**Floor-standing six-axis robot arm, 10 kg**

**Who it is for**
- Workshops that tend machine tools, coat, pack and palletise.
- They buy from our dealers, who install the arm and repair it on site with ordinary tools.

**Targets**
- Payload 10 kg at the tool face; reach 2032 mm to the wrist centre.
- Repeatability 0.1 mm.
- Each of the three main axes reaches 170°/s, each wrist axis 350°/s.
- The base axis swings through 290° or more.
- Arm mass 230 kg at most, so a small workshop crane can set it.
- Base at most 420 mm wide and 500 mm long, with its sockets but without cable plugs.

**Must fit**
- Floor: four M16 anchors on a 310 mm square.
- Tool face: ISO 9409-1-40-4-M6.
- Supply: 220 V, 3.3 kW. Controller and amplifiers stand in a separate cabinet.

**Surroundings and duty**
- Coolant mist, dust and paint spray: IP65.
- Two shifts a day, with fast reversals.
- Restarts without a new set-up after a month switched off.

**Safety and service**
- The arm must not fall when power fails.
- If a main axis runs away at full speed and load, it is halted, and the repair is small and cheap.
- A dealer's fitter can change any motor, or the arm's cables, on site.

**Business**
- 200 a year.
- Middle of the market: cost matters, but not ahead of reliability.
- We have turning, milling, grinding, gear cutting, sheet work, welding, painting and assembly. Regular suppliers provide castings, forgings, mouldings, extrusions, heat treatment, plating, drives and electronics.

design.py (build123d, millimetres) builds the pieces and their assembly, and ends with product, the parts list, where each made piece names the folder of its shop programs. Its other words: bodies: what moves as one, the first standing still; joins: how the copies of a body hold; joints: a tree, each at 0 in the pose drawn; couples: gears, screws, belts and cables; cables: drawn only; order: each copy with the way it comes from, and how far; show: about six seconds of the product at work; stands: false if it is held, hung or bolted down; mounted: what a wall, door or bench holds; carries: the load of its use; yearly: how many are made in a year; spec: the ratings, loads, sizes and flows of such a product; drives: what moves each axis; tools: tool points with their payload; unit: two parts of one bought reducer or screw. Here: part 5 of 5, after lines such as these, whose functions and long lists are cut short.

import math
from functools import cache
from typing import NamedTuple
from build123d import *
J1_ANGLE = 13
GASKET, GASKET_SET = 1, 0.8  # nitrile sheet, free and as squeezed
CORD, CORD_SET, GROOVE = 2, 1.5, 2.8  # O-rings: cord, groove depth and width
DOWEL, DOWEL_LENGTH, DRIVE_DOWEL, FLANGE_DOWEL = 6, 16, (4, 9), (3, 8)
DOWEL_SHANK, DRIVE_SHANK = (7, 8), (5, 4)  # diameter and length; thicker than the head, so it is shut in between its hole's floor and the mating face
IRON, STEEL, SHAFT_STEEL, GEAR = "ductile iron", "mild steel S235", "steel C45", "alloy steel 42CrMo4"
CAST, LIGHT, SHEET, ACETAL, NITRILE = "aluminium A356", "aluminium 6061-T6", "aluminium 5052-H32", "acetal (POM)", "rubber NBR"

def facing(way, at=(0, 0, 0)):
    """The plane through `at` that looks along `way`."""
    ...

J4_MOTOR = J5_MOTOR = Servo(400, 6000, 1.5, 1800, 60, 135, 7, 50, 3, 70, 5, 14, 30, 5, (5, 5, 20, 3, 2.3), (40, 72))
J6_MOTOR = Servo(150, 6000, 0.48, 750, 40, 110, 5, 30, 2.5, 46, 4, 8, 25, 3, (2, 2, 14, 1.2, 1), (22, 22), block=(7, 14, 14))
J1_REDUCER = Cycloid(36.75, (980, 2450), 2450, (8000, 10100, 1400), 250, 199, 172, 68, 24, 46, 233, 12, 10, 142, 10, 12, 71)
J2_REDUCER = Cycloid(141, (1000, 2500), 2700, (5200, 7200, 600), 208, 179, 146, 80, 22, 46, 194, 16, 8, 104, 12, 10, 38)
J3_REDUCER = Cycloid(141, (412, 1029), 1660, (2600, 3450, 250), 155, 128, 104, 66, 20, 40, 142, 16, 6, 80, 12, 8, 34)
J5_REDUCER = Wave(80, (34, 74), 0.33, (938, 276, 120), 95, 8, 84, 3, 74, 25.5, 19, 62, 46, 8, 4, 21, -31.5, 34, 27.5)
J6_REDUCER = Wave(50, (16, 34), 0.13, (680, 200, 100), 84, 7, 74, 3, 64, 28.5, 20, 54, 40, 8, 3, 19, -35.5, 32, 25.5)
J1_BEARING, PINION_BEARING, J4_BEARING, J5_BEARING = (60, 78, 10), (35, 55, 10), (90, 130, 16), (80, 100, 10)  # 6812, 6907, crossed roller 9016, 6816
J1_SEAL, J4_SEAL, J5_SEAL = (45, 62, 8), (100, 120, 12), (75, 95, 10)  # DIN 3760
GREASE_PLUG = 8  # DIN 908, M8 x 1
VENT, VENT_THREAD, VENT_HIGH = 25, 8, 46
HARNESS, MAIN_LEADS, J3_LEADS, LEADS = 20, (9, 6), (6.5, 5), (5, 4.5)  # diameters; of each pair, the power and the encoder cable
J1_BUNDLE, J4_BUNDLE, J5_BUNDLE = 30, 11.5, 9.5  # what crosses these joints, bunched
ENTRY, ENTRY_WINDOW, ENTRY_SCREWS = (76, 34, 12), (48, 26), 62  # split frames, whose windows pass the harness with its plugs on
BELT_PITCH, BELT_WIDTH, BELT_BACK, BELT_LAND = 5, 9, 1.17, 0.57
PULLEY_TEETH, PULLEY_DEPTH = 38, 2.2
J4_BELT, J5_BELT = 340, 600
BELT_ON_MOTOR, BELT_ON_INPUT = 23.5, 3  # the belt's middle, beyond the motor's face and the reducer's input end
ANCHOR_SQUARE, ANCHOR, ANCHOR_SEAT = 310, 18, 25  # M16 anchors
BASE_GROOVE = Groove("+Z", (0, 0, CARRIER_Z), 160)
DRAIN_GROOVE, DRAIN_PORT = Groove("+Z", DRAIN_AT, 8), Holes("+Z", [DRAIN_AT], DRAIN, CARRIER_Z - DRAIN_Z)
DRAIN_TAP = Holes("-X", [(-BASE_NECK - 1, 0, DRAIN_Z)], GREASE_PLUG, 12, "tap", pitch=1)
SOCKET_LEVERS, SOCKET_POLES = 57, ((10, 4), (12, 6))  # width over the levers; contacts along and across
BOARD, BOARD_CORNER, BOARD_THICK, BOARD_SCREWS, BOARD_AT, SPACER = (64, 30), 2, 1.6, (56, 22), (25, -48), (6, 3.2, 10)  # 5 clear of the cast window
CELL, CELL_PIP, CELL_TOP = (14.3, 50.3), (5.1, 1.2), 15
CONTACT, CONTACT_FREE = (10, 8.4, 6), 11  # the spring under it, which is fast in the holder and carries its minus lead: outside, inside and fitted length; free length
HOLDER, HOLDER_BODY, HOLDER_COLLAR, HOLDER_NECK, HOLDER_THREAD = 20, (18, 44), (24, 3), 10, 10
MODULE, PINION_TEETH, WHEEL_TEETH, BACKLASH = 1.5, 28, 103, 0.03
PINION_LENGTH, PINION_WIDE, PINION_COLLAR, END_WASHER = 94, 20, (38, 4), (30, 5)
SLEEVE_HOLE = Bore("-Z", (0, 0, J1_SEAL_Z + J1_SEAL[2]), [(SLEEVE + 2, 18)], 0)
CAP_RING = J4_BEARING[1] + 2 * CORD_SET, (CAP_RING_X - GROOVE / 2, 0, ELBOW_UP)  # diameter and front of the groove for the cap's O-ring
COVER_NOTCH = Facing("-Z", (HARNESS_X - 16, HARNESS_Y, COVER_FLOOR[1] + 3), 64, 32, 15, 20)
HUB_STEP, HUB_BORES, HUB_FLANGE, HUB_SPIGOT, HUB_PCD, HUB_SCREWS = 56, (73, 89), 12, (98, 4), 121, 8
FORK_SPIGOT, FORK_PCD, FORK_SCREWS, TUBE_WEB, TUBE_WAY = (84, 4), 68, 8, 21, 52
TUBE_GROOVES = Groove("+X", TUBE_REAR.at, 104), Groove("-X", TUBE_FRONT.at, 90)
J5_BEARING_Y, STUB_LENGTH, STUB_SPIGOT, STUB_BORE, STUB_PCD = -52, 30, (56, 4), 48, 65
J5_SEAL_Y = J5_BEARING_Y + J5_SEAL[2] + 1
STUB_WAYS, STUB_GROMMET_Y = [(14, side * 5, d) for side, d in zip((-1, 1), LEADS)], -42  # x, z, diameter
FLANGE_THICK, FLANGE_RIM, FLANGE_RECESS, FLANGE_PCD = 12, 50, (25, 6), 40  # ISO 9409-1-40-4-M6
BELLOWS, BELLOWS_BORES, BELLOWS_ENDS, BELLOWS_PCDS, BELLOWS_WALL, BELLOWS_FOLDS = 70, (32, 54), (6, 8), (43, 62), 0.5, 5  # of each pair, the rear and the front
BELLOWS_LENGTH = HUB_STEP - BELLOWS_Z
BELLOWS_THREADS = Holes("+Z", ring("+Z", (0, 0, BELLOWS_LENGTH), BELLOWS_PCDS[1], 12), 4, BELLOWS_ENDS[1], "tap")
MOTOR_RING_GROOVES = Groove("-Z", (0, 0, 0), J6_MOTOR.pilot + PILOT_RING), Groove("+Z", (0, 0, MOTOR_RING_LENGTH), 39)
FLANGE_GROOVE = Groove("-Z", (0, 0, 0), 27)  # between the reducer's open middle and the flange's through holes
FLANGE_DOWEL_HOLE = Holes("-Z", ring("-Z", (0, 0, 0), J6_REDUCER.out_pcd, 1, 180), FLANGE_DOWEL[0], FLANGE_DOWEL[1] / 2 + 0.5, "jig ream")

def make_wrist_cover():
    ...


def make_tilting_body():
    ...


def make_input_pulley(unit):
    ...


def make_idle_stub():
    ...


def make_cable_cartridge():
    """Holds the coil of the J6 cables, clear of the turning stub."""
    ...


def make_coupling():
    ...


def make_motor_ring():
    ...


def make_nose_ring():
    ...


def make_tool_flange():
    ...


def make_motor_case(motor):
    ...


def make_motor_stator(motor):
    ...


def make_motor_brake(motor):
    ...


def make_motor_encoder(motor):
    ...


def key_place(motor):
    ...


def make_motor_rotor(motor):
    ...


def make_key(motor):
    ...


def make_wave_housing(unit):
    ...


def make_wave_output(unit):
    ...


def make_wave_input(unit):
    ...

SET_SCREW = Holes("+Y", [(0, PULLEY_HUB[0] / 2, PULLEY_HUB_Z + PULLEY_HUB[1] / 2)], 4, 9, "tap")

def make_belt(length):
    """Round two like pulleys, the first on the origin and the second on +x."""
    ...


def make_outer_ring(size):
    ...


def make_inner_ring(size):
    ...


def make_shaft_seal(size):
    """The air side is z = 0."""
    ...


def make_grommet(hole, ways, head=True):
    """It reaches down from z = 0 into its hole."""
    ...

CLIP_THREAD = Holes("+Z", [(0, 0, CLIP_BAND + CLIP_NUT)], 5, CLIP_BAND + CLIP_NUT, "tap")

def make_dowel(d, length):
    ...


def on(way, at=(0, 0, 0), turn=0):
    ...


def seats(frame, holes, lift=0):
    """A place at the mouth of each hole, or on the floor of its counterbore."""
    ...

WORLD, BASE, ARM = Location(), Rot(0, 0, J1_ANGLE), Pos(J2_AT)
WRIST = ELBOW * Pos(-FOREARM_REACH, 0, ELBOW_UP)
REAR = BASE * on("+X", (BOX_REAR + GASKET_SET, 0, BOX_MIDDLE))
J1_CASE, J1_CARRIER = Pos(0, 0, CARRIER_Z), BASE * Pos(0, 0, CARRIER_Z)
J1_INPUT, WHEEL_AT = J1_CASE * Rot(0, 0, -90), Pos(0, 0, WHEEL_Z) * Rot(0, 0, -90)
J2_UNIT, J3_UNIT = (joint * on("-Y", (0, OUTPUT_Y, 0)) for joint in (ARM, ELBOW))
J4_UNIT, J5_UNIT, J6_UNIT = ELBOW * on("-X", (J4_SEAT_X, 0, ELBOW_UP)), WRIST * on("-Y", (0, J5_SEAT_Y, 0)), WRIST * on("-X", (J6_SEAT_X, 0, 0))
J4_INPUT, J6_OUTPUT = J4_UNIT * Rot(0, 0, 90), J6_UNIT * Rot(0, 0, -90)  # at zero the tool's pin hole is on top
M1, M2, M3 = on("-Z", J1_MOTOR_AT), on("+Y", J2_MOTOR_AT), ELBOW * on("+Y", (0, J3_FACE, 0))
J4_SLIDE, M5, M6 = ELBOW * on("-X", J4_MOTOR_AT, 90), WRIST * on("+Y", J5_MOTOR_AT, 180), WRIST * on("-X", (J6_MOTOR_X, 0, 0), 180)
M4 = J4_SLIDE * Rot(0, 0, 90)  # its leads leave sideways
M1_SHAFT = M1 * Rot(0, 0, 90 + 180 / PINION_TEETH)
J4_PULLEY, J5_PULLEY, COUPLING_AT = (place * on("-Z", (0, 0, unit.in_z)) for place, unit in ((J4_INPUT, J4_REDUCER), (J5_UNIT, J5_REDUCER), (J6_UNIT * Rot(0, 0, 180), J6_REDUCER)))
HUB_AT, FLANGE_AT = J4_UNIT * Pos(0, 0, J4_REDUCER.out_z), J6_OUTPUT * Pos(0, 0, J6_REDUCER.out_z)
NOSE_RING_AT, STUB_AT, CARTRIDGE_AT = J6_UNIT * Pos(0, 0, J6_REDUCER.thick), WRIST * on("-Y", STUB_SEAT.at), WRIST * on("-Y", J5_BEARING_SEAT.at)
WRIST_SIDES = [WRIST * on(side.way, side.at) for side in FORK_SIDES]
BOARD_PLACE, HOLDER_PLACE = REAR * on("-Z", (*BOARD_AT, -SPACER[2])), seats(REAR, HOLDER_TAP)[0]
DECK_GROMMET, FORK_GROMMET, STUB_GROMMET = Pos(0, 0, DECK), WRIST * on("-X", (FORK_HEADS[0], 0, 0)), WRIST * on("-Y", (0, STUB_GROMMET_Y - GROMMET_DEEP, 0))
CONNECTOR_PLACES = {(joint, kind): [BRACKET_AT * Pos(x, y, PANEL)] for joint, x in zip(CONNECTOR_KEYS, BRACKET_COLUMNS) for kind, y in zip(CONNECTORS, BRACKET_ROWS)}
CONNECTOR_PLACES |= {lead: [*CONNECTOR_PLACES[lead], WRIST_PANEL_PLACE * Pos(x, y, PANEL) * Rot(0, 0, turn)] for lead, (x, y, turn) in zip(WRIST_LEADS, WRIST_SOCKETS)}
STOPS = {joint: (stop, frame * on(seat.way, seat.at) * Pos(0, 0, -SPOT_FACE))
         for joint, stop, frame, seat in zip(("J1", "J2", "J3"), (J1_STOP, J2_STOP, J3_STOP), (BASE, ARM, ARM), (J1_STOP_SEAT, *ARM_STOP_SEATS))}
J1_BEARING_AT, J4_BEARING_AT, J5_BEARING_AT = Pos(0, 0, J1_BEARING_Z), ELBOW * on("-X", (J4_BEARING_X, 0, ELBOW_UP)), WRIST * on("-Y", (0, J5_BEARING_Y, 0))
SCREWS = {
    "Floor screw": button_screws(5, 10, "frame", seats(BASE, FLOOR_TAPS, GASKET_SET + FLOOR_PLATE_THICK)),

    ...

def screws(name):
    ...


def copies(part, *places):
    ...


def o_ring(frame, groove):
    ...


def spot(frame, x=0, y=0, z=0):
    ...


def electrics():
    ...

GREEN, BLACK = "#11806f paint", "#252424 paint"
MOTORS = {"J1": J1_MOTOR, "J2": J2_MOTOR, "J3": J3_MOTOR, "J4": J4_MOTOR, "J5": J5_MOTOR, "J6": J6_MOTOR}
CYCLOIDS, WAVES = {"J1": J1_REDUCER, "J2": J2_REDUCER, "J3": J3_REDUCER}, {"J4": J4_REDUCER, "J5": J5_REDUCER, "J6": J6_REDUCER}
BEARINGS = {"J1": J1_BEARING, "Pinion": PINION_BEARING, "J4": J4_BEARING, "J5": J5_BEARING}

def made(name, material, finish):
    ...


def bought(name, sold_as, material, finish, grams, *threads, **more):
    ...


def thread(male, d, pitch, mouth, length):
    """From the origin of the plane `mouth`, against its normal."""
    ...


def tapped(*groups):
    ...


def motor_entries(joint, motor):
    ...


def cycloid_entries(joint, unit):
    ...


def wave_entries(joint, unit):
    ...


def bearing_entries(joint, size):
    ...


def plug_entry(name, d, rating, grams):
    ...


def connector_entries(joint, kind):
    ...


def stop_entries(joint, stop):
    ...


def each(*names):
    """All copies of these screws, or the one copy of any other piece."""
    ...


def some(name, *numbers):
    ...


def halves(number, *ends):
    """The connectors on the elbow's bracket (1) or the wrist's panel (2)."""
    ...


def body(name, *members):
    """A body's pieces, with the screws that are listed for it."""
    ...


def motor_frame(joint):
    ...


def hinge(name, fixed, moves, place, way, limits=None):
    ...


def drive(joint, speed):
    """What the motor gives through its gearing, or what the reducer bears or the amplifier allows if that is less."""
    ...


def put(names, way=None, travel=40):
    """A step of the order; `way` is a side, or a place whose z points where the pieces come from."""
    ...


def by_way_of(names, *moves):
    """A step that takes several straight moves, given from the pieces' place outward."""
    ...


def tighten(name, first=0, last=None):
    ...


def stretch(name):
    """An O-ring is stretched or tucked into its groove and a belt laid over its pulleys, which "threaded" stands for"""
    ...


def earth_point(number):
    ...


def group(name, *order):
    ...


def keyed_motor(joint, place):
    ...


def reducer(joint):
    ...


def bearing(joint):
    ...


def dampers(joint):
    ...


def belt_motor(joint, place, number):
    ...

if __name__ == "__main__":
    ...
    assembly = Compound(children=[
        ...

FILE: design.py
        *copies(make_wrist_cover(), *[side * Pos(0, 0, GASKET_SET) for side in WRIST_SIDES]),  # Wrist cover
        *screws("Wrist cover screw"),  # Wrist cover screw
        J5_UNIT * make_wave_housing(J5_REDUCER),  # J5 reducer housing-1
        J5_UNIT * make_wave_output(J5_REDUCER),  # J5 reducer output-1
        J5_UNIT * make_wave_input(J5_REDUCER),  # J5 reducer input-1
        *screws("J5 reducer screw"),  # J5 reducer screw
        *screws("J5 output screw"),  # J5 output screw
        J5_PULLEY * make_input_pulley(J5_REDUCER),  # J5 pulley-1
        *screws("J5 pulley screw"),  # J5 pulley screw
        J5_PULLEY * Pos(0, 0, BELT_ON_INPUT) * make_belt(J5_BELT),  # J5 belt-1
        M5 * make_motor_case(J5_MOTOR),  # J5 motor case-1
        M5 * make_motor_stator(J5_MOTOR),  # J5 motor stator-1
        M5 * make_motor_brake(J5_MOTOR),  # J5 motor brake-1
        M5 * make_motor_encoder(J5_MOTOR),  # J5 motor encoder-1
        M5 * make_motor_rotor(J5_MOTOR),  # J5 motor rotor-1
        M5 * key_place(J5_MOTOR).location * make_key(J5_MOTOR),  # J5 key-1
        *screws("J5 motor screw"),  # J5 motor screw
        *screws("J5 plate screw"),  # J5 plate screw
        *screws("J5 set screw"),  # J5 set screw
        J5_BEARING_AT * make_outer_ring(J5_BEARING),  # J5 bearing outer ring-1
        J5_BEARING_AT * make_inner_ring(J5_BEARING),  # J5 bearing inner ring-1
        STUB_AT * make_idle_stub(),  # Idle stub-1
        WRIST * on("-Y", (0, J5_SEAL_Y, 0)) * make_shaft_seal(J5_SEAL),  # J5 seal-1
        STUB_GROMMET * make_grommet(STUB_BORE, STUB_WAYS, False),  # Stub grommet-1
        *screws("Stub screw"),  # Stub screw
        CARTRIDGE_AT * make_cable_cartridge(),  # Cable cartridge-1
        *screws("Cartridge screw"),  # Cartridge screw
        # J6
        WRIST * make_tilting_body(),  # Tilting body-1
        M6 * make_motor_case(J6_MOTOR),  # J6 motor case-1
        M6 * make_motor_stator(J6_MOTOR),  # J6 motor stator-1
        M6 * make_motor_brake(J6_MOTOR),  # J6 motor brake-1
        M6 * make_motor_encoder(J6_MOTOR),  # J6 motor encoder-1
        M6 * make_motor_rotor(J6_MOTOR),  # J6 motor rotor-1
        M6 * key_place(J6_MOTOR).location * make_key(J6_MOTOR),  # J6 key-1
        *screws("J6 motor screw"),  # J6 motor screw
        M6 * make_motor_ring(),  # Motor ring-1
        o_ring(M6, MOTOR_RING_GROOVES[0]),  # J6 motor O-ring-1
        o_ring(M6, MOTOR_RING_GROOVES[1]),  # J6 input O-ring-1
        *screws("Motor ring screw"),  # Motor ring screw

        COUPLING_AT * make_coupling(),  # Coupling-1
        *screws("Coupling screw"),  # Coupling screw
        J6_UNIT * make_wave_housing(J6_REDUCER),  # J6 reducer housing-1
        J6_OUTPUT * make_wave_output(J6_REDUCER),  # J6 reducer output-1
        J6_UNIT * make_wave_input(J6_REDUCER),  # J6 reducer input-1
        NOSE_RING_AT * make_nose_ring(),  # Nose ring-1
        *screws("Nose screw"),  # Nose screw
        FLANGE_AT * make_tool_flange(),  # Tool flange-1
        o_ring(FLANGE_AT, FLANGE_GROOVE),  # Flange O-ring-1
        seats(FLANGE_AT, FLANGE_DOWEL_HOLE, -FLANGE_DOWEL[1] / 2)[0] * make_dowel(*FLANGE_DOWEL),  # Flange dowel-1
        *screws("Flange screw"),  # Flange screw
    ])

ENTRIES = [
    made("Base", IRON, BLACK), made("Turret", IRON, GREEN), made("Upper arm", CAST, GREEN),
    *[made(name, CAST, GREEN) for name in ("Elbow housing", "Elbow cover", "Forearm tube", "Wrist fork", "Wrist cover", "Tilting body")],
    made("Centre wheel", GEAR, "grey steel"), made("Pinion", GEAR, "grey steel"), made("Cable sleeve", SHAFT_STEEL, "blackened steel"),
    made("Forearm hub", SHAFT_STEEL, GREEN), made("Bearing disc", SHAFT_STEEL, "bright steel"), made("Bearing cap", LIGHT, GREEN),
    made("Idle stub", SHAFT_STEEL, "nickel"), *[made(name, SHAFT_STEEL, "blackened steel") for name in ("Drive flange", "Drive plate", "Coupling")],
    made("Tool flange", SHAFT_STEEL, "nickel"), made("Nose ring", LIGHT, GREEN),
    *[made(name, LIGHT, "anodised aluminium") for name in ("J4 pulley", "J5 pulley", "Motor ring")],
    *[made(name, ACETAL, "white plastic") for name in ("Sleeve liner", "Cable liner", "Cable cartridge")],
    made("Connector plate", LIGHT, BLACK), *[made(name, STEEL, "zinc steel") for name in ("Floor plate", "Motor plate", "Connector bracket", "Wrist panel")],
    *[made(name, SHEET, GREEN) for name in ("Shoulder cap", "Elbow cap", "Hatch cover")],
    *[made(f"{name} gasket", NITRILE, "black rubber") for name in ("Floor", "Connector", "Socket", "Hatch", "Shoulder cap", "Elbow cap", "Elbow", "Wrist")],
    made("Battery board", "FR4", "green"),
    *[motor_entries(*item) for item in MOTORS.items()], *[cycloid_entries(*item) for item in CYCLOIDS.items()],
    *[wave_entries(*item) for item in WAVES.items()], *[bearing_entries(*item) for item in BEARINGS.items()],
    *[bought(f"{joint} seal", "rotary shaft seal {} x {} x {}, type A, nbr".format(*size), "rubber", "black rubber", grams) for joint, size, grams in (("J1", J1_SEAL, 25), ("J4", J4_SEAL, 110), ("J5", J5_SEAL, 55))],
    *[bought(f"{joint} belt", f"timing belt round-tooth 5 mm, {BELT_WIDTH} wide, endless, {length} long, {length // BELT_PITCH} teeth", "rubber", "black rubber", 0.031 * length, flexible=True)
      for joint, length in (("J4", J4_BELT), ("J5", J5_BELT))],
    bought("Motor pulley", f"flanged timing pulley HTD 5M, {PULLEY_TEETH} teeth, 9 mm belt, bore 14, keyway", "aluminium", "anodised aluminium", 105, *tapped(SET_SCREW)),
    bought("Pinion washer", "countersunk shaft end washer M8, {} x {}".format(*END_WASHER), "steel", "blackened steel", 22),
    bought("J4 coupling", f"flanged metal bellows coupling {BELLOWS} x {BELLOWS_LENGTH}, bore {BELLOWS_BORES[0]}, 100 N m rated, 150 peak, for 0.2 of offset", "stainless steel", "bright steel", 330, *tapped(BELLOWS_THREADS)),
    *[stop_entries(joint, stop) for joint, (stop, _) in STOPS.items()], *[connector_entries(*lead) for lead in CONNECTOR_PLACES],
    bought("Board spacer", f"aluminium round spacer M3 x {SPACER[2]}, plain, outside {SPACER[0]}", "aluminium", "plain aluminium", 0.55),
    bought("Screw plug", "screw plug M8 x 1 with captive seal, hexagon socket 4", "steel", "blackened steel", 5, thread(True, GREASE_PLUG, 1, Plane.XY, 8)),
    bought("Drain plug", "taper screw plug M8 x 1 with thread sealant, hexagon socket 4", "steel", "blackened steel", 2.5, thread(True, GREASE_PLUG, 1, Plane.XY, 8)),
    bought("Breather", f"pressure compensation vent M{VENT} x 1.5 with captive seal, IP68", "PA6", "black plastic", 20, thread(True, VENT, 1.5, Plane.XY, VENT_THREAD)),
    *[bought(f"{name} grommet", f"split multi-hole cable grommet for a {hole} mm hole, IP65", NITRILE, "black rubber", 18)
      for name, hole in (("Deck", SLEEVE_HOLE.steps[0][0]), ("Fork", TUBE_WAY), ("Stub", STUB_BORE))],
    bought("Cover grommet", f"split slide-in cable grommet for a {COVER_NOTCH.high} mm notch, cable {HARNESS} mm, IP65", NITRILE, "black rubber", 12),
    bought("Entry frame", "split cable entry frame with gasket, gripping grommet and bend relief, cut-out {} x {}, cable {} mm, IP65".format(*ENTRY_WINDOW, HARNESS), "PA6", "#11806f plastic", 38),
    bought("Loop clamp", f"rubber-lined cable clamp {HARNESS} mm with split bend relief, two M5", "PA6", "#11806f plastic", 24),
    *[bought(f"{name} clip", f"rubber-lined P-clip {bundle} mm, M5" + " with captive nut" * nut, "zinc steel", "zinc steel", 0.5 * bundle, *tapped(CLIP_THREAD) * nut)
      for name, bundle, nut in (("Base", J1_BUNDLE, False), ("Turret", HARNESS, True), ("Elbow", HARNESS, False), ("Tab", J4_BUNDLE, True), ("Coil", J5_BUNDLE, False))],
    *[bought(f"{name} socket", f"coded bulkhead socket 16B with two locking levers, {math.prod(poles)} crimp contacts and earth, {rating}, IP65", "aluminium", "black paint", 260)
      for name, poles, rating in zip(("Power", "Signal"), SOCKET_POLES, ("500 V 16 A", "250 V 10 A"))],
    plug_entry("Power plug", 23, "8 poles, 630 V 30 A", 110), plug_entry("J3 power plug", 17, "7 poles, 630 V 20 A", 55), plug_entry("Encoder plug", 12, "8 poles, 30 V 2 A", 25),
    bought("Encoder battery", "primary lithium thionyl chloride cell AA, 3.6 V 2.4 Ah", "steel", "white plastic", 18),
    *[bought(f"Battery {part}", f"panel battery holder for one AA cell, M{HOLDER} x 1.5, with fitted contact spring ({CONTACT_FREE} free), screw cap, captive seals and lead, IP67", material, finish, grams, *threads)
      for part, material, finish, grams, threads in (
        ("contact", "spring steel", "nickel", 0.5, []),
        ("holder", "PA6", "black plastic", 9, [thread(True, HOLDER, 1.5, Plane.XY, HOLDER_THREAD), thread(True, HOLDER, 1.5, Plane.XY.offset(HOLDER_NECK), HOLDER_NECK - HOLDER_COLLAR[1])]),
        ("cap", "PA6", "black plastic", 4, [thread(False, HOLDER, 1.5, facing("-Z", (0, 0, HOLDER_COLLAR[1])), CELL_TOP - HOLDER_COLLAR[1])]))],
    bought("Earth terminal", "bare ring terminal 2.5 mm2, M4", "copper, tinned", "tin", 1.2),
    *[bought(name, f"diamond locating pin, head {d} f7, shank {shank} p6, {length} long, hardened and ground", "tool steel", "ground steel", 0.005 * d * shank * length)
      for name, d, length, (shank, _) in (("Dowel", DOWEL, DOWEL_LENGTH, DOWEL_SHANK), ("Drive dowel", *DRIVE_DOWEL, DRIVE_SHANK))],
    {"Flange dowel": {"bought": "ISO2338 {}x{}".format(*FLANGE_DOWEL)},
     "Plate washer": {"bought": "ISO7089 M5"}, "Earth washer": {"bought": "ISO7089 M4"}, "J2 output washer": {"bought": "ISO7089 M10"}, "J3 output washer": {"bought": "ISO7089 M8"}},
    {f"{name} O-ring": {"bought": f"ORING {inside:g}x{CORD}"}
     for name, inside in (("Base", BASE_GROOVE.inside), ("Drain", DRAIN_GROOVE.inside), ("Cap", CAP_RING[0] - 2 * CORD), ("Hub", TUBE_GROOVES[0].inside), ("Fork", TUBE_GROOVES[1].inside),
                          ("J6 motor", MOTOR_RING_GROOVES[0].inside), ("J6 input", MOTOR_RING_GROOVES[1].inside), ("Flange", FLANGE_GROOVE.inside))},
    {name: {"bought": f"{entry.standard} M{entry.d}x{entry.length}"} for name, entry in SCREWS.items()},
]

J2_WASHERS, J3_WASHERS = (some(f"{joint} output washer", *range(1, CYCLOIDS[joint].out_count + 1)) for joint in ("J2", "J3"))

product = {
    "name": "Six-axis industrial arm, 10 kg, 2032 mm",
    "yearly": 200,
    "pieces": {name: entry for entries in ENTRIES for name, entry in entries.items()},
    "bodies": (
        {"frame": each("Base", "J1 reducer carrier", "Cable sleeve")}
        | body("turret", "Turret", "J1 reducer case", "J1 case O-ring", "J1 seal", "J1 bearing outer ring", motor_frame("J1"), "J1 motor O-ring", "Deck grommet", "Turret clip", "Loop clamp", "Pinion bearing outer ring",
               "J2 reducer case", "J2 case O-ring", motor_frame("J2"), "J2 motor O-ring", some("Screw plug", 2, 3, 4, 5, 8), some("Power plug", 1, 2), some("Encoder plug", 1, 2), some("J1 damper", 1, 2), some("J2 damper", 1, 2))
        | body("J1 wheel", "Centre wheel", "J1 reducer input", "J1 bearing inner ring")
        | body("J1 rotor", "J1 motor rotor", "J1 key", "Pinion", "Pinion washer", "Pinion bearing inner ring")
        | body("upper arm", "Upper arm", "J2 reducer carrier", "J2 carrier O-ring", "J3 reducer carrier", "J3 carrier O-ring", "Shoulder cap", "Elbow cap",
               "Shoulder cap gasket", "Elbow cap gasket", "J2 stop pin", "J3 stop pin", "J2 buffer", "J3 buffer",
               *[some(name, 1, 2) for name in ("Hatch gasket", "Hatch cover", "Entry frame")], some("Dowel", 2, 3), some("Screw plug", 9, 10),
               J2_WASHERS, J3_WASHERS, some("Earth terminal", 3), some("Earth washer", 3))
        | body("J2 rotor", "J2 motor rotor", "J2 key", "J2 reducer input")
        | body("elbow", "Elbow housing", "Elbow gasket", "Elbow cover", "Cover grommet", "Elbow clip", some("Loop clamp", 2), "Connector bracket", "Tab clip", halves(1, "socket", "plug"), some("J3 damper", 1, 2),
               "J3 reducer case", "J3 case O-ring", motor_frame("J3"), "J3 motor O-ring", "J3 power plug", some("Encoder plug", 3), some("Screw plug", 6, 7),
               "J4 reducer housing", motor_frame("J4"), "Motor plate", some("Plate washer", 1, 2, 3, 4), "J4 belt", "J4 bearing outer ring", "Bearing cap", "Cap O-ring", "J4 seal")
        | body("J3 rotor", "J3 motor rotor", "J3 key", "J3 reducer input")
        | body("forearm", "Forearm hub", "Bearing disc", "Drive flange", "J4 coupling", "Drive plate", some("Drive dowel", 1, 2, 3, 4), "J4 reducer output", "J4 bearing inner ring",
               "Hub O-ring", "Fork O-ring", "Cable liner", "Forearm tube", "Wrist fork", some("Dowel", 4, 5),
               some("Wrist gasket", 1, 2), some("Wrist cover", 1, 2), "J5 reducer housing", motor_frame("J5"), some("Motor plate", 2), some("Plate washer", 5, 6, 7, 8),
               "J5 belt", "J5 bearing outer ring", "J5 seal", "Cable cartridge", "Coil clip", "Fork grommet", "Wrist panel", halves(2, "socket", "plug"))
        | body("J4 input", "J4 reducer input", "J4 pulley")
        | body("J4 rotor", "J4 motor rotor", "J4 key", "Motor pulley")
        | body("wrist", "Tilting body", "J5 reducer output", "Idle stub", "Stub grommet", "J5 bearing inner ring", motor_frame("J6"), "Motor ring", "J6 motor O-ring", "J6 input O-ring",
               "J6 reducer housing", "Nose ring")
        | body("J5 input", "J5 reducer input", "J5 pulley")
        | body("J5 rotor", "J5 motor rotor", "J5 key", some("Motor pulley", 2))
        | body("flange", "Tool flange", "Flange dowel", "Flange O-ring", "J6 reducer output")
        | body("J6 rotor", "J6 motor rotor", "J6 key", "Coupling", "J6 reducer input")
    ),
    "joins": [[a, b, "press"] for a, b in (
        each("J1 seal", "Turret"), each("Deck grommet", "Turret"), each("J4 seal", "Bearing cap"), each("J1 bearing inner ring", "Centre wheel"),
        each("J5 bearing inner ring", "Idle stub"), each("J5 seal", "Wrist fork"), each("Pinion bearing inner ring", "Pinion"), each("J4 bearing inner ring", "Bearing disc"),
        each("Fork grommet", "Wrist fork"), each("Stub grommet", "Idle stub"), each("Flange dowel", "Tool flange"),
        *[each(f"{joint} stop pin", other) for joint, link in zip(STOPS, ("Base", "Upper arm", "Upper arm")) for other in (link, f"{joint} buffer")],
        *zip(some("Drive dowel", 1, 2, 3, 4), each("Drive flange", "Drive flange", "Drive plate", "Drive plate")),
        *zip(some("Dowel", 1, 2, 3, 4, 5), each("Base", "Upper arm", "Upper arm", "Forearm hub", "Forearm tube")))]
    + [[socket, other, "snap"] for number, panel in enumerate(each("Connector bracket", "Wrist panel"), 1)
       for socket, plug in zip(halves(number, "socket"), halves(number, "plug")) for other in (panel, plug)],
    "joints": [
        hinge("J1", "frame", "turret", J1_CASE, "+Z", [J1_ANGLE - 146, J1_ANGLE + 146]),
        hinge("J2", "turret", "upper arm", J2_UNIT, "-Y", [-80, 163]),
        hinge("J3", "upper arm", "elbow", J3_UNIT, "-Y", [-165, 80]),
        hinge("J4", "elbow", "forearm", HUB_AT, "-X", [-190, 190]),
        hinge("J5", "forearm", "wrist", WRIST, "-Y", [-130, 130]),
        hinge("J6", "wrist", "flange", FLANGE_AT, "-X", [-360, 360]),
        hinge("J1 wheel", "turret", "J1 wheel", WHEEL_AT, "+Z"), hinge("J1 rotor", "turret", "J1 rotor", M1, "+Z"),
        hinge("J2 rotor", "turret", "J2 rotor", M2, "-Y"), hinge("J3 rotor", "elbow", "J3 rotor", M3, "-Y"),
        hinge("J4 input", "elbow", "J4 input", J4_PULLEY, "-X"), hinge("J4 rotor", "elbow", "J4 rotor", M4, "-X"),
        hinge("J5 input", "forearm", "J5 input", J5_PULLEY, "-Y"), hinge("J5 rotor", "forearm", "J5 rotor", M5, "-Y"),
        hinge("J6 rotor", "wrist", "J6 rotor", M6, "-X"),
    ],
    "couples": [
        {"follows": "J1 wheel", "drive": "J1", "ratio": -J1_REDUCER.ratio, "between": each("J1 reducer input", "J1 reducer case"), "unit": True},
        {"follows": "J1 rotor", "drive": "J1 wheel", "ratio": -WHEEL_TEETH / PINION_TEETH, "between": each("Pinion", "Centre wheel")},
        {"follows": "J2 rotor", "drive": "J2", "ratio": J2_REDUCER.ratio, "between": each("J2 reducer input", "J2 reducer carrier"), "unit": True},
        {"follows": "J3 rotor", "drive": "J3", "ratio": -J3_REDUCER.ratio, "between": each("J3 reducer input", "J3 reducer case"), "unit": True},
        *[{"follows": follower, "drive": joint, "ratio": -WAVES[joint].ratio, "between": each(f"{joint} reducer input", f"{joint} reducer output"), "unit": True}
          for joint, follower in (("J4", "J4 input"), ("J5", "J5 input"), ("J6", "J6 rotor"))],
        *[{"follows": f"{joint} rotor", "drive": f"{joint} input", "between": [f"Motor pulley-{k}", f"{joint} pulley-1"], "belt": f"{joint} belt-1"} for joint, k in (("J4", 1), ("J5", 2))],
    ],
    # At these speeds the motors turn at 4280, 4470, 4700, 5200, 5200 and 5250 rpm.
    "drives": [drive(joint, speed) for joint, speed in zip(MOTORS, (190, 190, 200, 390, 390, 630))],
    "carries": [{"on": ["Tool flange-1"], "newtons": 100}],
    "tools": [{"on": "Tool flange-1", "at": list(spot(FLANGE_AT, z=FLANGE_THICK)), "payload_kg": 10}],
    # The controller, its six servo amplifiers, the range monitor of J1 to J3 and the two-channel stop circuit stand in a cabinet (220 V 50 Hz, 15 A, behind a 16 A breaker); a stop removes torque and drops the brakes.
    # Motor rails: 3 x 220 V from each amplifier, with earth, limited to the drive's peak. Rated and peak: J1 9 and 16 A, J2 12 and 22 A, J3 6 and 15 A, J4 2.8 and 6.5 A, J5 2.8 and 3.7 A, J6 1.6 and 3.7 A.
    # Brake rail: 24 V DC, 3.5 A in all, one fused relay output a brake; the pair lies in each motor's power cable, which so has six cores.
    # Encoder rail: 5 V DC, 0.15 A each, with a serial pair to its amplifier, the winding sensor's pair and the backup pair: eight cores.
    # Screens: every motor and encoder cable has a braided screen, and the encoder pairs are twisted. A screen is bonded to the housings of the base's socket and of the motor's plug or gland,
    # and crosses the bracket and the wrist panel on two poles of its connector, so it runs unbroken from the cabinet to the motor.
    # Backup: 3.6 V, 0.3 mA, from the cell in its holder through the battery board's diode and fuse to the signal socket.
    # The upper socket takes all power cores, those of J1 and J2 on two contacts a phase, and the lower one all encoder cores.
    # J1 and J2 (1.5 mm2): through the base's clip, the slack loop and the J1 sleeve to the motors' plugs.
    # Harness for J3 to J6: the same way, then through the upper arm. J3 (1 mm2) branches off between the elbow's clamp and clip; J4 to J6 (0.5 mm2) end in six plugs on the elbow's bracket.
    # It is made up and tested on the bench: its plugs pass the arm's windows, its crimped contacts pass the sleeve and clip into the sockets, and all grommets and frames are split.
    # Four leads run from the bracket through the J4 liner to the panel in the fork, where J5 and J6 plug in; those of J6 cross J5 in the cartridge and the idle stub.
    # Power and encoder connectors differ in size and each axis has its own key, so no plug fits a wrong socket.
    # Earth: 2.5 mm2 from the upper socket to a screw on the connector plate and one in the base, out of the harness to one in the upper arm,
    # and in each power cable to the motor's case and its casting. All cables that cross a joint are rated for 360 degrees of twist a metre, and are gripped on both sides of it.
    "cables": electrics(),
    "order": [
        put("Base"), put("Dowel", "+Z", 12), put("J1 stop pin", "+Z", 55), put("J1 buffer", "+Z", 62), put("Breather", "+Z", 12), put("Screw plug", "+Z", 12),
        put("Drain plug", seats(BASE, DRAIN_TAP)[0], 12), put("Drain O-ring", "+Z", 10), by_way_of(each("Base clip"), (0, 0, -50), (-80, 0, 0), (0, 0, -140)), tighten("Base clip screw"),
        *earth_point(2), tighten("Earth screw", 1), put("Base O-ring", "+Z", 10),
        group("J1 reducer", put(reducer("J1")), stretch("J1 case O-ring"), put("Centre wheel", "+Z", 10), tighten("Wheel screw"), put(bearing("J1"), "+Z", 15)),
        group("turret", put("Turret"), put("J1 seal", "-Z", 130), put("@J1 reducer", "-Z", 120), tighten("J1 case screw"),
              put("J1 carrier O-ring", "-Z", 10), put("Cable sleeve", "-Z", 150), tighten("Sleeve screw"), put("Sleeve liner", "-Z", 145), tighten("Sleeve liner screw"), *dampers("J1"), *dampers("J2")),
        put("@turret", "+Z", 30), tighten("J1 carrier screw"), by_way_of(each("Deck grommet"), (0, 0, 48), (0, -220, 0)),
        group("pinion", put("Pinion"), put(bearing("Pinion"), "+Z", 75)),
        group("J1 motor", *keyed_motor("J1", M1_SHAFT), put("@pinion", M1, 60), put("Pinion washer", M1, 5), tighten("Pinion screw")),
        put("J1 motor O-ring", "+Z", 10), put("@J1 motor", "+Z", 125), tighten("J1 motor screw"), put(some("Screw plug", 2, 3), "+Z", 12),
        group("J2 reducer", put(reducer("J2")), stretch("J2 case O-ring")), put("@J2 reducer", "+Y", 165), tighten("J2 case screw"),
        group("J2 motor", *keyed_motor("J2", M2)), put("J2 motor O-ring", "-Y", 10), put("@J2 motor", "-Y", 70), tighten("J2 motor screw"), tighten("J2 gear screw"),
        put(some("Screw plug", 4, 5, 8), "-Y", 12), put("J2 carrier O-ring", "+Y", 10),
        group("upper arm", put("Upper arm"), put(some("Dowel", 2, 3), "-Y", 15), put(each("J2 stop pin", "J3 stop pin"), "-Y", 55), put(each("J2 buffer", "J3 buffer"), "-Y", 45),
              put(some("Earth terminal", 3), "-Y", 60), put(some("Earth washer", 3), "-Y", 60), tighten("Arm earth screw"), put(some("Entry frame", 1, 2), "-Y", 10), tighten("Entry screw")),
        put("@upper arm", "+Y", 40), put(J2_WASHERS, "+Y", 30), tighten("J2 output screw"),
        group("J3 reducer", put(reducer("J3")), stretch("J3 case O-ring")),
        group("J3 motor", *keyed_motor("J3", M3)),
        group("J4 reducer", put(reducer("J4")), put("J4 pulley", "+X", 10), tighten("J4 pulley screw")),
        belt_motor("J4", M4, 1),
        group("drive flange", put("Drive flange"), put("Drive dowel", "+X", 8), put(some("Drive dowel", 2), "-X", 8)),
        group("drive plate", put("Drive plate"), put(some("Drive dowel", 3, 4), "+X", 8)),
        group("hub", put("Forearm hub"), put(some("Dowel", 4), "-X", 12)),
        group("J4 bearing", put("Bearing disc"), put(bearing("J4"), "-X", 10)),
        group("bracket", put("Connector bracket"), put("Tab clip", "+Z", 50), tighten("Tab clip screw"), put(halves(1, "socket"), "-X", 20)),
        group("elbow", put("Elbow housing"), put("@J3 reducer", "+Y", 110), tighten("J3 case screw"), *dampers("J3"),
              put("J3 motor O-ring", "-Y", 75), put("@J3 motor", "-Y", 110), tighten("J3 motor screw"), tighten("J3 gear screw"),
              put(some("Screw plug", 6, 7), "-Y", 12), put("J3 carrier O-ring", "+Y", 10),
              put("@J4 reducer", "-X", 125), tighten("J4 reducer screw"), put("@drive flange", "-X", 60), tighten("J4 output screw"), put("J4 coupling", "-X", 45), tighten("J4 coupling screw"),
              put("@J4 bearing", "-X", 60), stretch("Cap O-ring"), put("Bearing cap", "-X", 35), tighten("Bearing cap screw"), put("J4 seal", "-X", 20), put("@hub", "-X", 50),
              put("@drive plate", "-X", 30), tighten("Hub screw"), tighten("Drive plate screw"), put("Cable liner", "-X", 145), tighten("Liner screw"),
              put("@J4 motor", "+X", 150), stretch("J4 belt"), put(some("Plate washer", 1, 2, 3, 4), "+X", 120), tighten("J4 plate screw"),
              put("@bracket", "+X", 110), tighten("Bracket screw")),
        put("@elbow", "-Y", 40), put(J3_WASHERS, "+Y", 30), tighten("J3 output screw"),
        group("idle stub", put("Idle stub"), put(bearing("J5"), "+Y", 35)),
        belt_motor("J5", M5, 2),
        group("J6 motor", *keyed_motor("J6", M6), put("J6 motor O-ring", M6, 30), put("Motor ring", M6), tighten("J6 motor screw"), put("J6 input O-ring", M6, 10)),
        group("J6 reducer", put(reducer("J6")), put("Coupling", "+X", 15), tighten("Coupling screw")),
        group("tube", put("Forearm tube"), put(some("Dowel", 5), "-X", 15), put("Fork O-ring", "-X", 5), put("Hub O-ring", "+X", 5)),
        group("tool flange", put("Tool flange"), put(each("Flange dowel", "Flange O-ring"), "+X", 8)),
        group("wrist panel", put("Wrist panel"), put(halves(2, "socket"), "+Y", 20)),
        group("forearm", put("Wrist fork"), put("@tube", "+X", 20), by_way_of(each("Fork screw"), (-50, 0, 0), (0, -140, 0)), by_way_of(each("Fork grommet"), (-45, 0, 0), (0, -120, 0)),
              put("J5 seal", "-Y", 45), put("Tilting body", "-X", 170), put(reducer("J5"), "+Y", 50), tighten("J5 reducer screw"), tighten("J5 output screw"),
              put("@idle stub", "-Y", 50), tighten("Stub screw"), put("J5 pulley", "+Y", 10), tighten("J5 pulley screw"),
              put("@J5 motor", "+Y", 160), stretch("J5 belt"), put(some("Plate washer", 5, 6, 7, 8), "+Y", 15), tighten("J5 plate screw"),
              put("@J6 motor", "-X", 170), tighten("Motor ring screw"), put("@J6 reducer", "-X", 50), put("Nose ring", "-X", 25), tighten("Nose screw"), put("@tool flange", "-X", 10), tighten("Flange screw"),
              put("Stub grommet", "-Y", 40), put("Cable cartridge", "-Y", 20), tighten("Cartridge screw"), put("Coil clip", "-Y", 10), tighten("Coil clip screw"),
              put("@wrist panel", "-Y", 55), tighten("Wrist panel screw"), put(halves(2, "plug"), "-Y", 35)),
        put("@forearm", "-X", 20), *[tighten("Tube screw", k, k + 2) for k in range(0, HUB_SCREWS, 2)],
        *[step for k, way in enumerate(("-Y", "+Y")) for step in (put(some("Wrist gasket", k + 1), way, 25), put(some("Wrist cover", k + 1), way, 25), tighten("Wrist cover screw", 8 * k, 8 * k + 8))],
        put(halves(1, "plug"), "+X", 25), put(each("Elbow clip") + some("Loop clamp", 2), "+X", 10), tighten("Elbow clip screw"), tighten("Elbow clamp screw"),
        group("elbow cover", put("Elbow cover"), put("Cover grommet", "-X", 35)),
        put("Elbow gasket", "+X", 45), put("@elbow cover", "+X", 60), tighten("Elbow cover screw"),
        put(some("Power plug", 1, 2) + each("J3 power plug") + some("Encoder plug", 1, 2, 3), "+X", 10), put("Turret clip", "+Z", 160), tighten("Turret clip screw"),
        put("Loop clamp", "+Z", 10), tighten("Turret clamp screw"), put(some("Screw plug", 9, 10), "+Y", 30),
        put(each("Shoulder cap gasket", "Elbow cap gasket"), "+Y", 30), put(each("Shoulder cap", "Elbow cap"), "+Y", 30), tighten("Cap screw"),
        put(some("Hatch gasket", 1, 2), "+Y", 5), put(some("Hatch cover", 1, 2), "+Y", 5), tighten("Hatch screw"),
        group("connector plate", put("Connector plate"), put(some("Socket gasket", 1, 2), REAR, 5),
              put(each("Power socket", "Signal socket"), REAR, 30), tighten("Socket screw"),
              *earth_point(1), tighten("Earth screw", 0, 1), put(some("Board spacer", 1, 2, 3, 4), BOARD_PLACE, 20),
              put("Battery board", BOARD_PLACE, 20), tighten("Board screw"), put(each("Battery holder", "Battery contact"), REAR, 47)),
        put("Connector gasket", REAR, 10), put("@connector plate", REAR, 35), tighten("Connector plate screw"), put("Encoder battery", REAR, 50), put("Battery cap", REAR, 15),
        put("Floor gasket", "-Z", 10), put("Floor plate", "-Z", 10), tighten("Floor screw"),
    ],
    "show": [
        {"move": {"J1": -35, "J2": 38, "J3": 8, "J5": 44}, "seconds": 1.3},
        {"move": {"J2": 5, "J3": -12, "J5": 90, "J6": 180}, "seconds": 1},
        {"move": {"J1": 60, "J2": 25, "J3": -20, "J4": 90, "J5": -50, "J6": -180}, "seconds": 1.6},
        {"move": {"J2": -15, "J3": 15, "J4": -60, "J5": 45, "J6": 0}, "seconds": 1.1},
        {"move": {"J1": 0, "J2": 0, "J3": 0, "J4": 0, "J5": 0, "J6": 0}, "seconds": 1.1},
    ],
    "stands": False,
    "mounted": ["Base-1"],
    "spec": {"grams": 195000,
             "volts": 220, "watts": 3300, "ip": 65, "mates": [["Tool flange-1", f"PCD {FLANGE_PCD}"], ["Base-1", f"holes {ANCHOR_SQUARE}"]]},
}
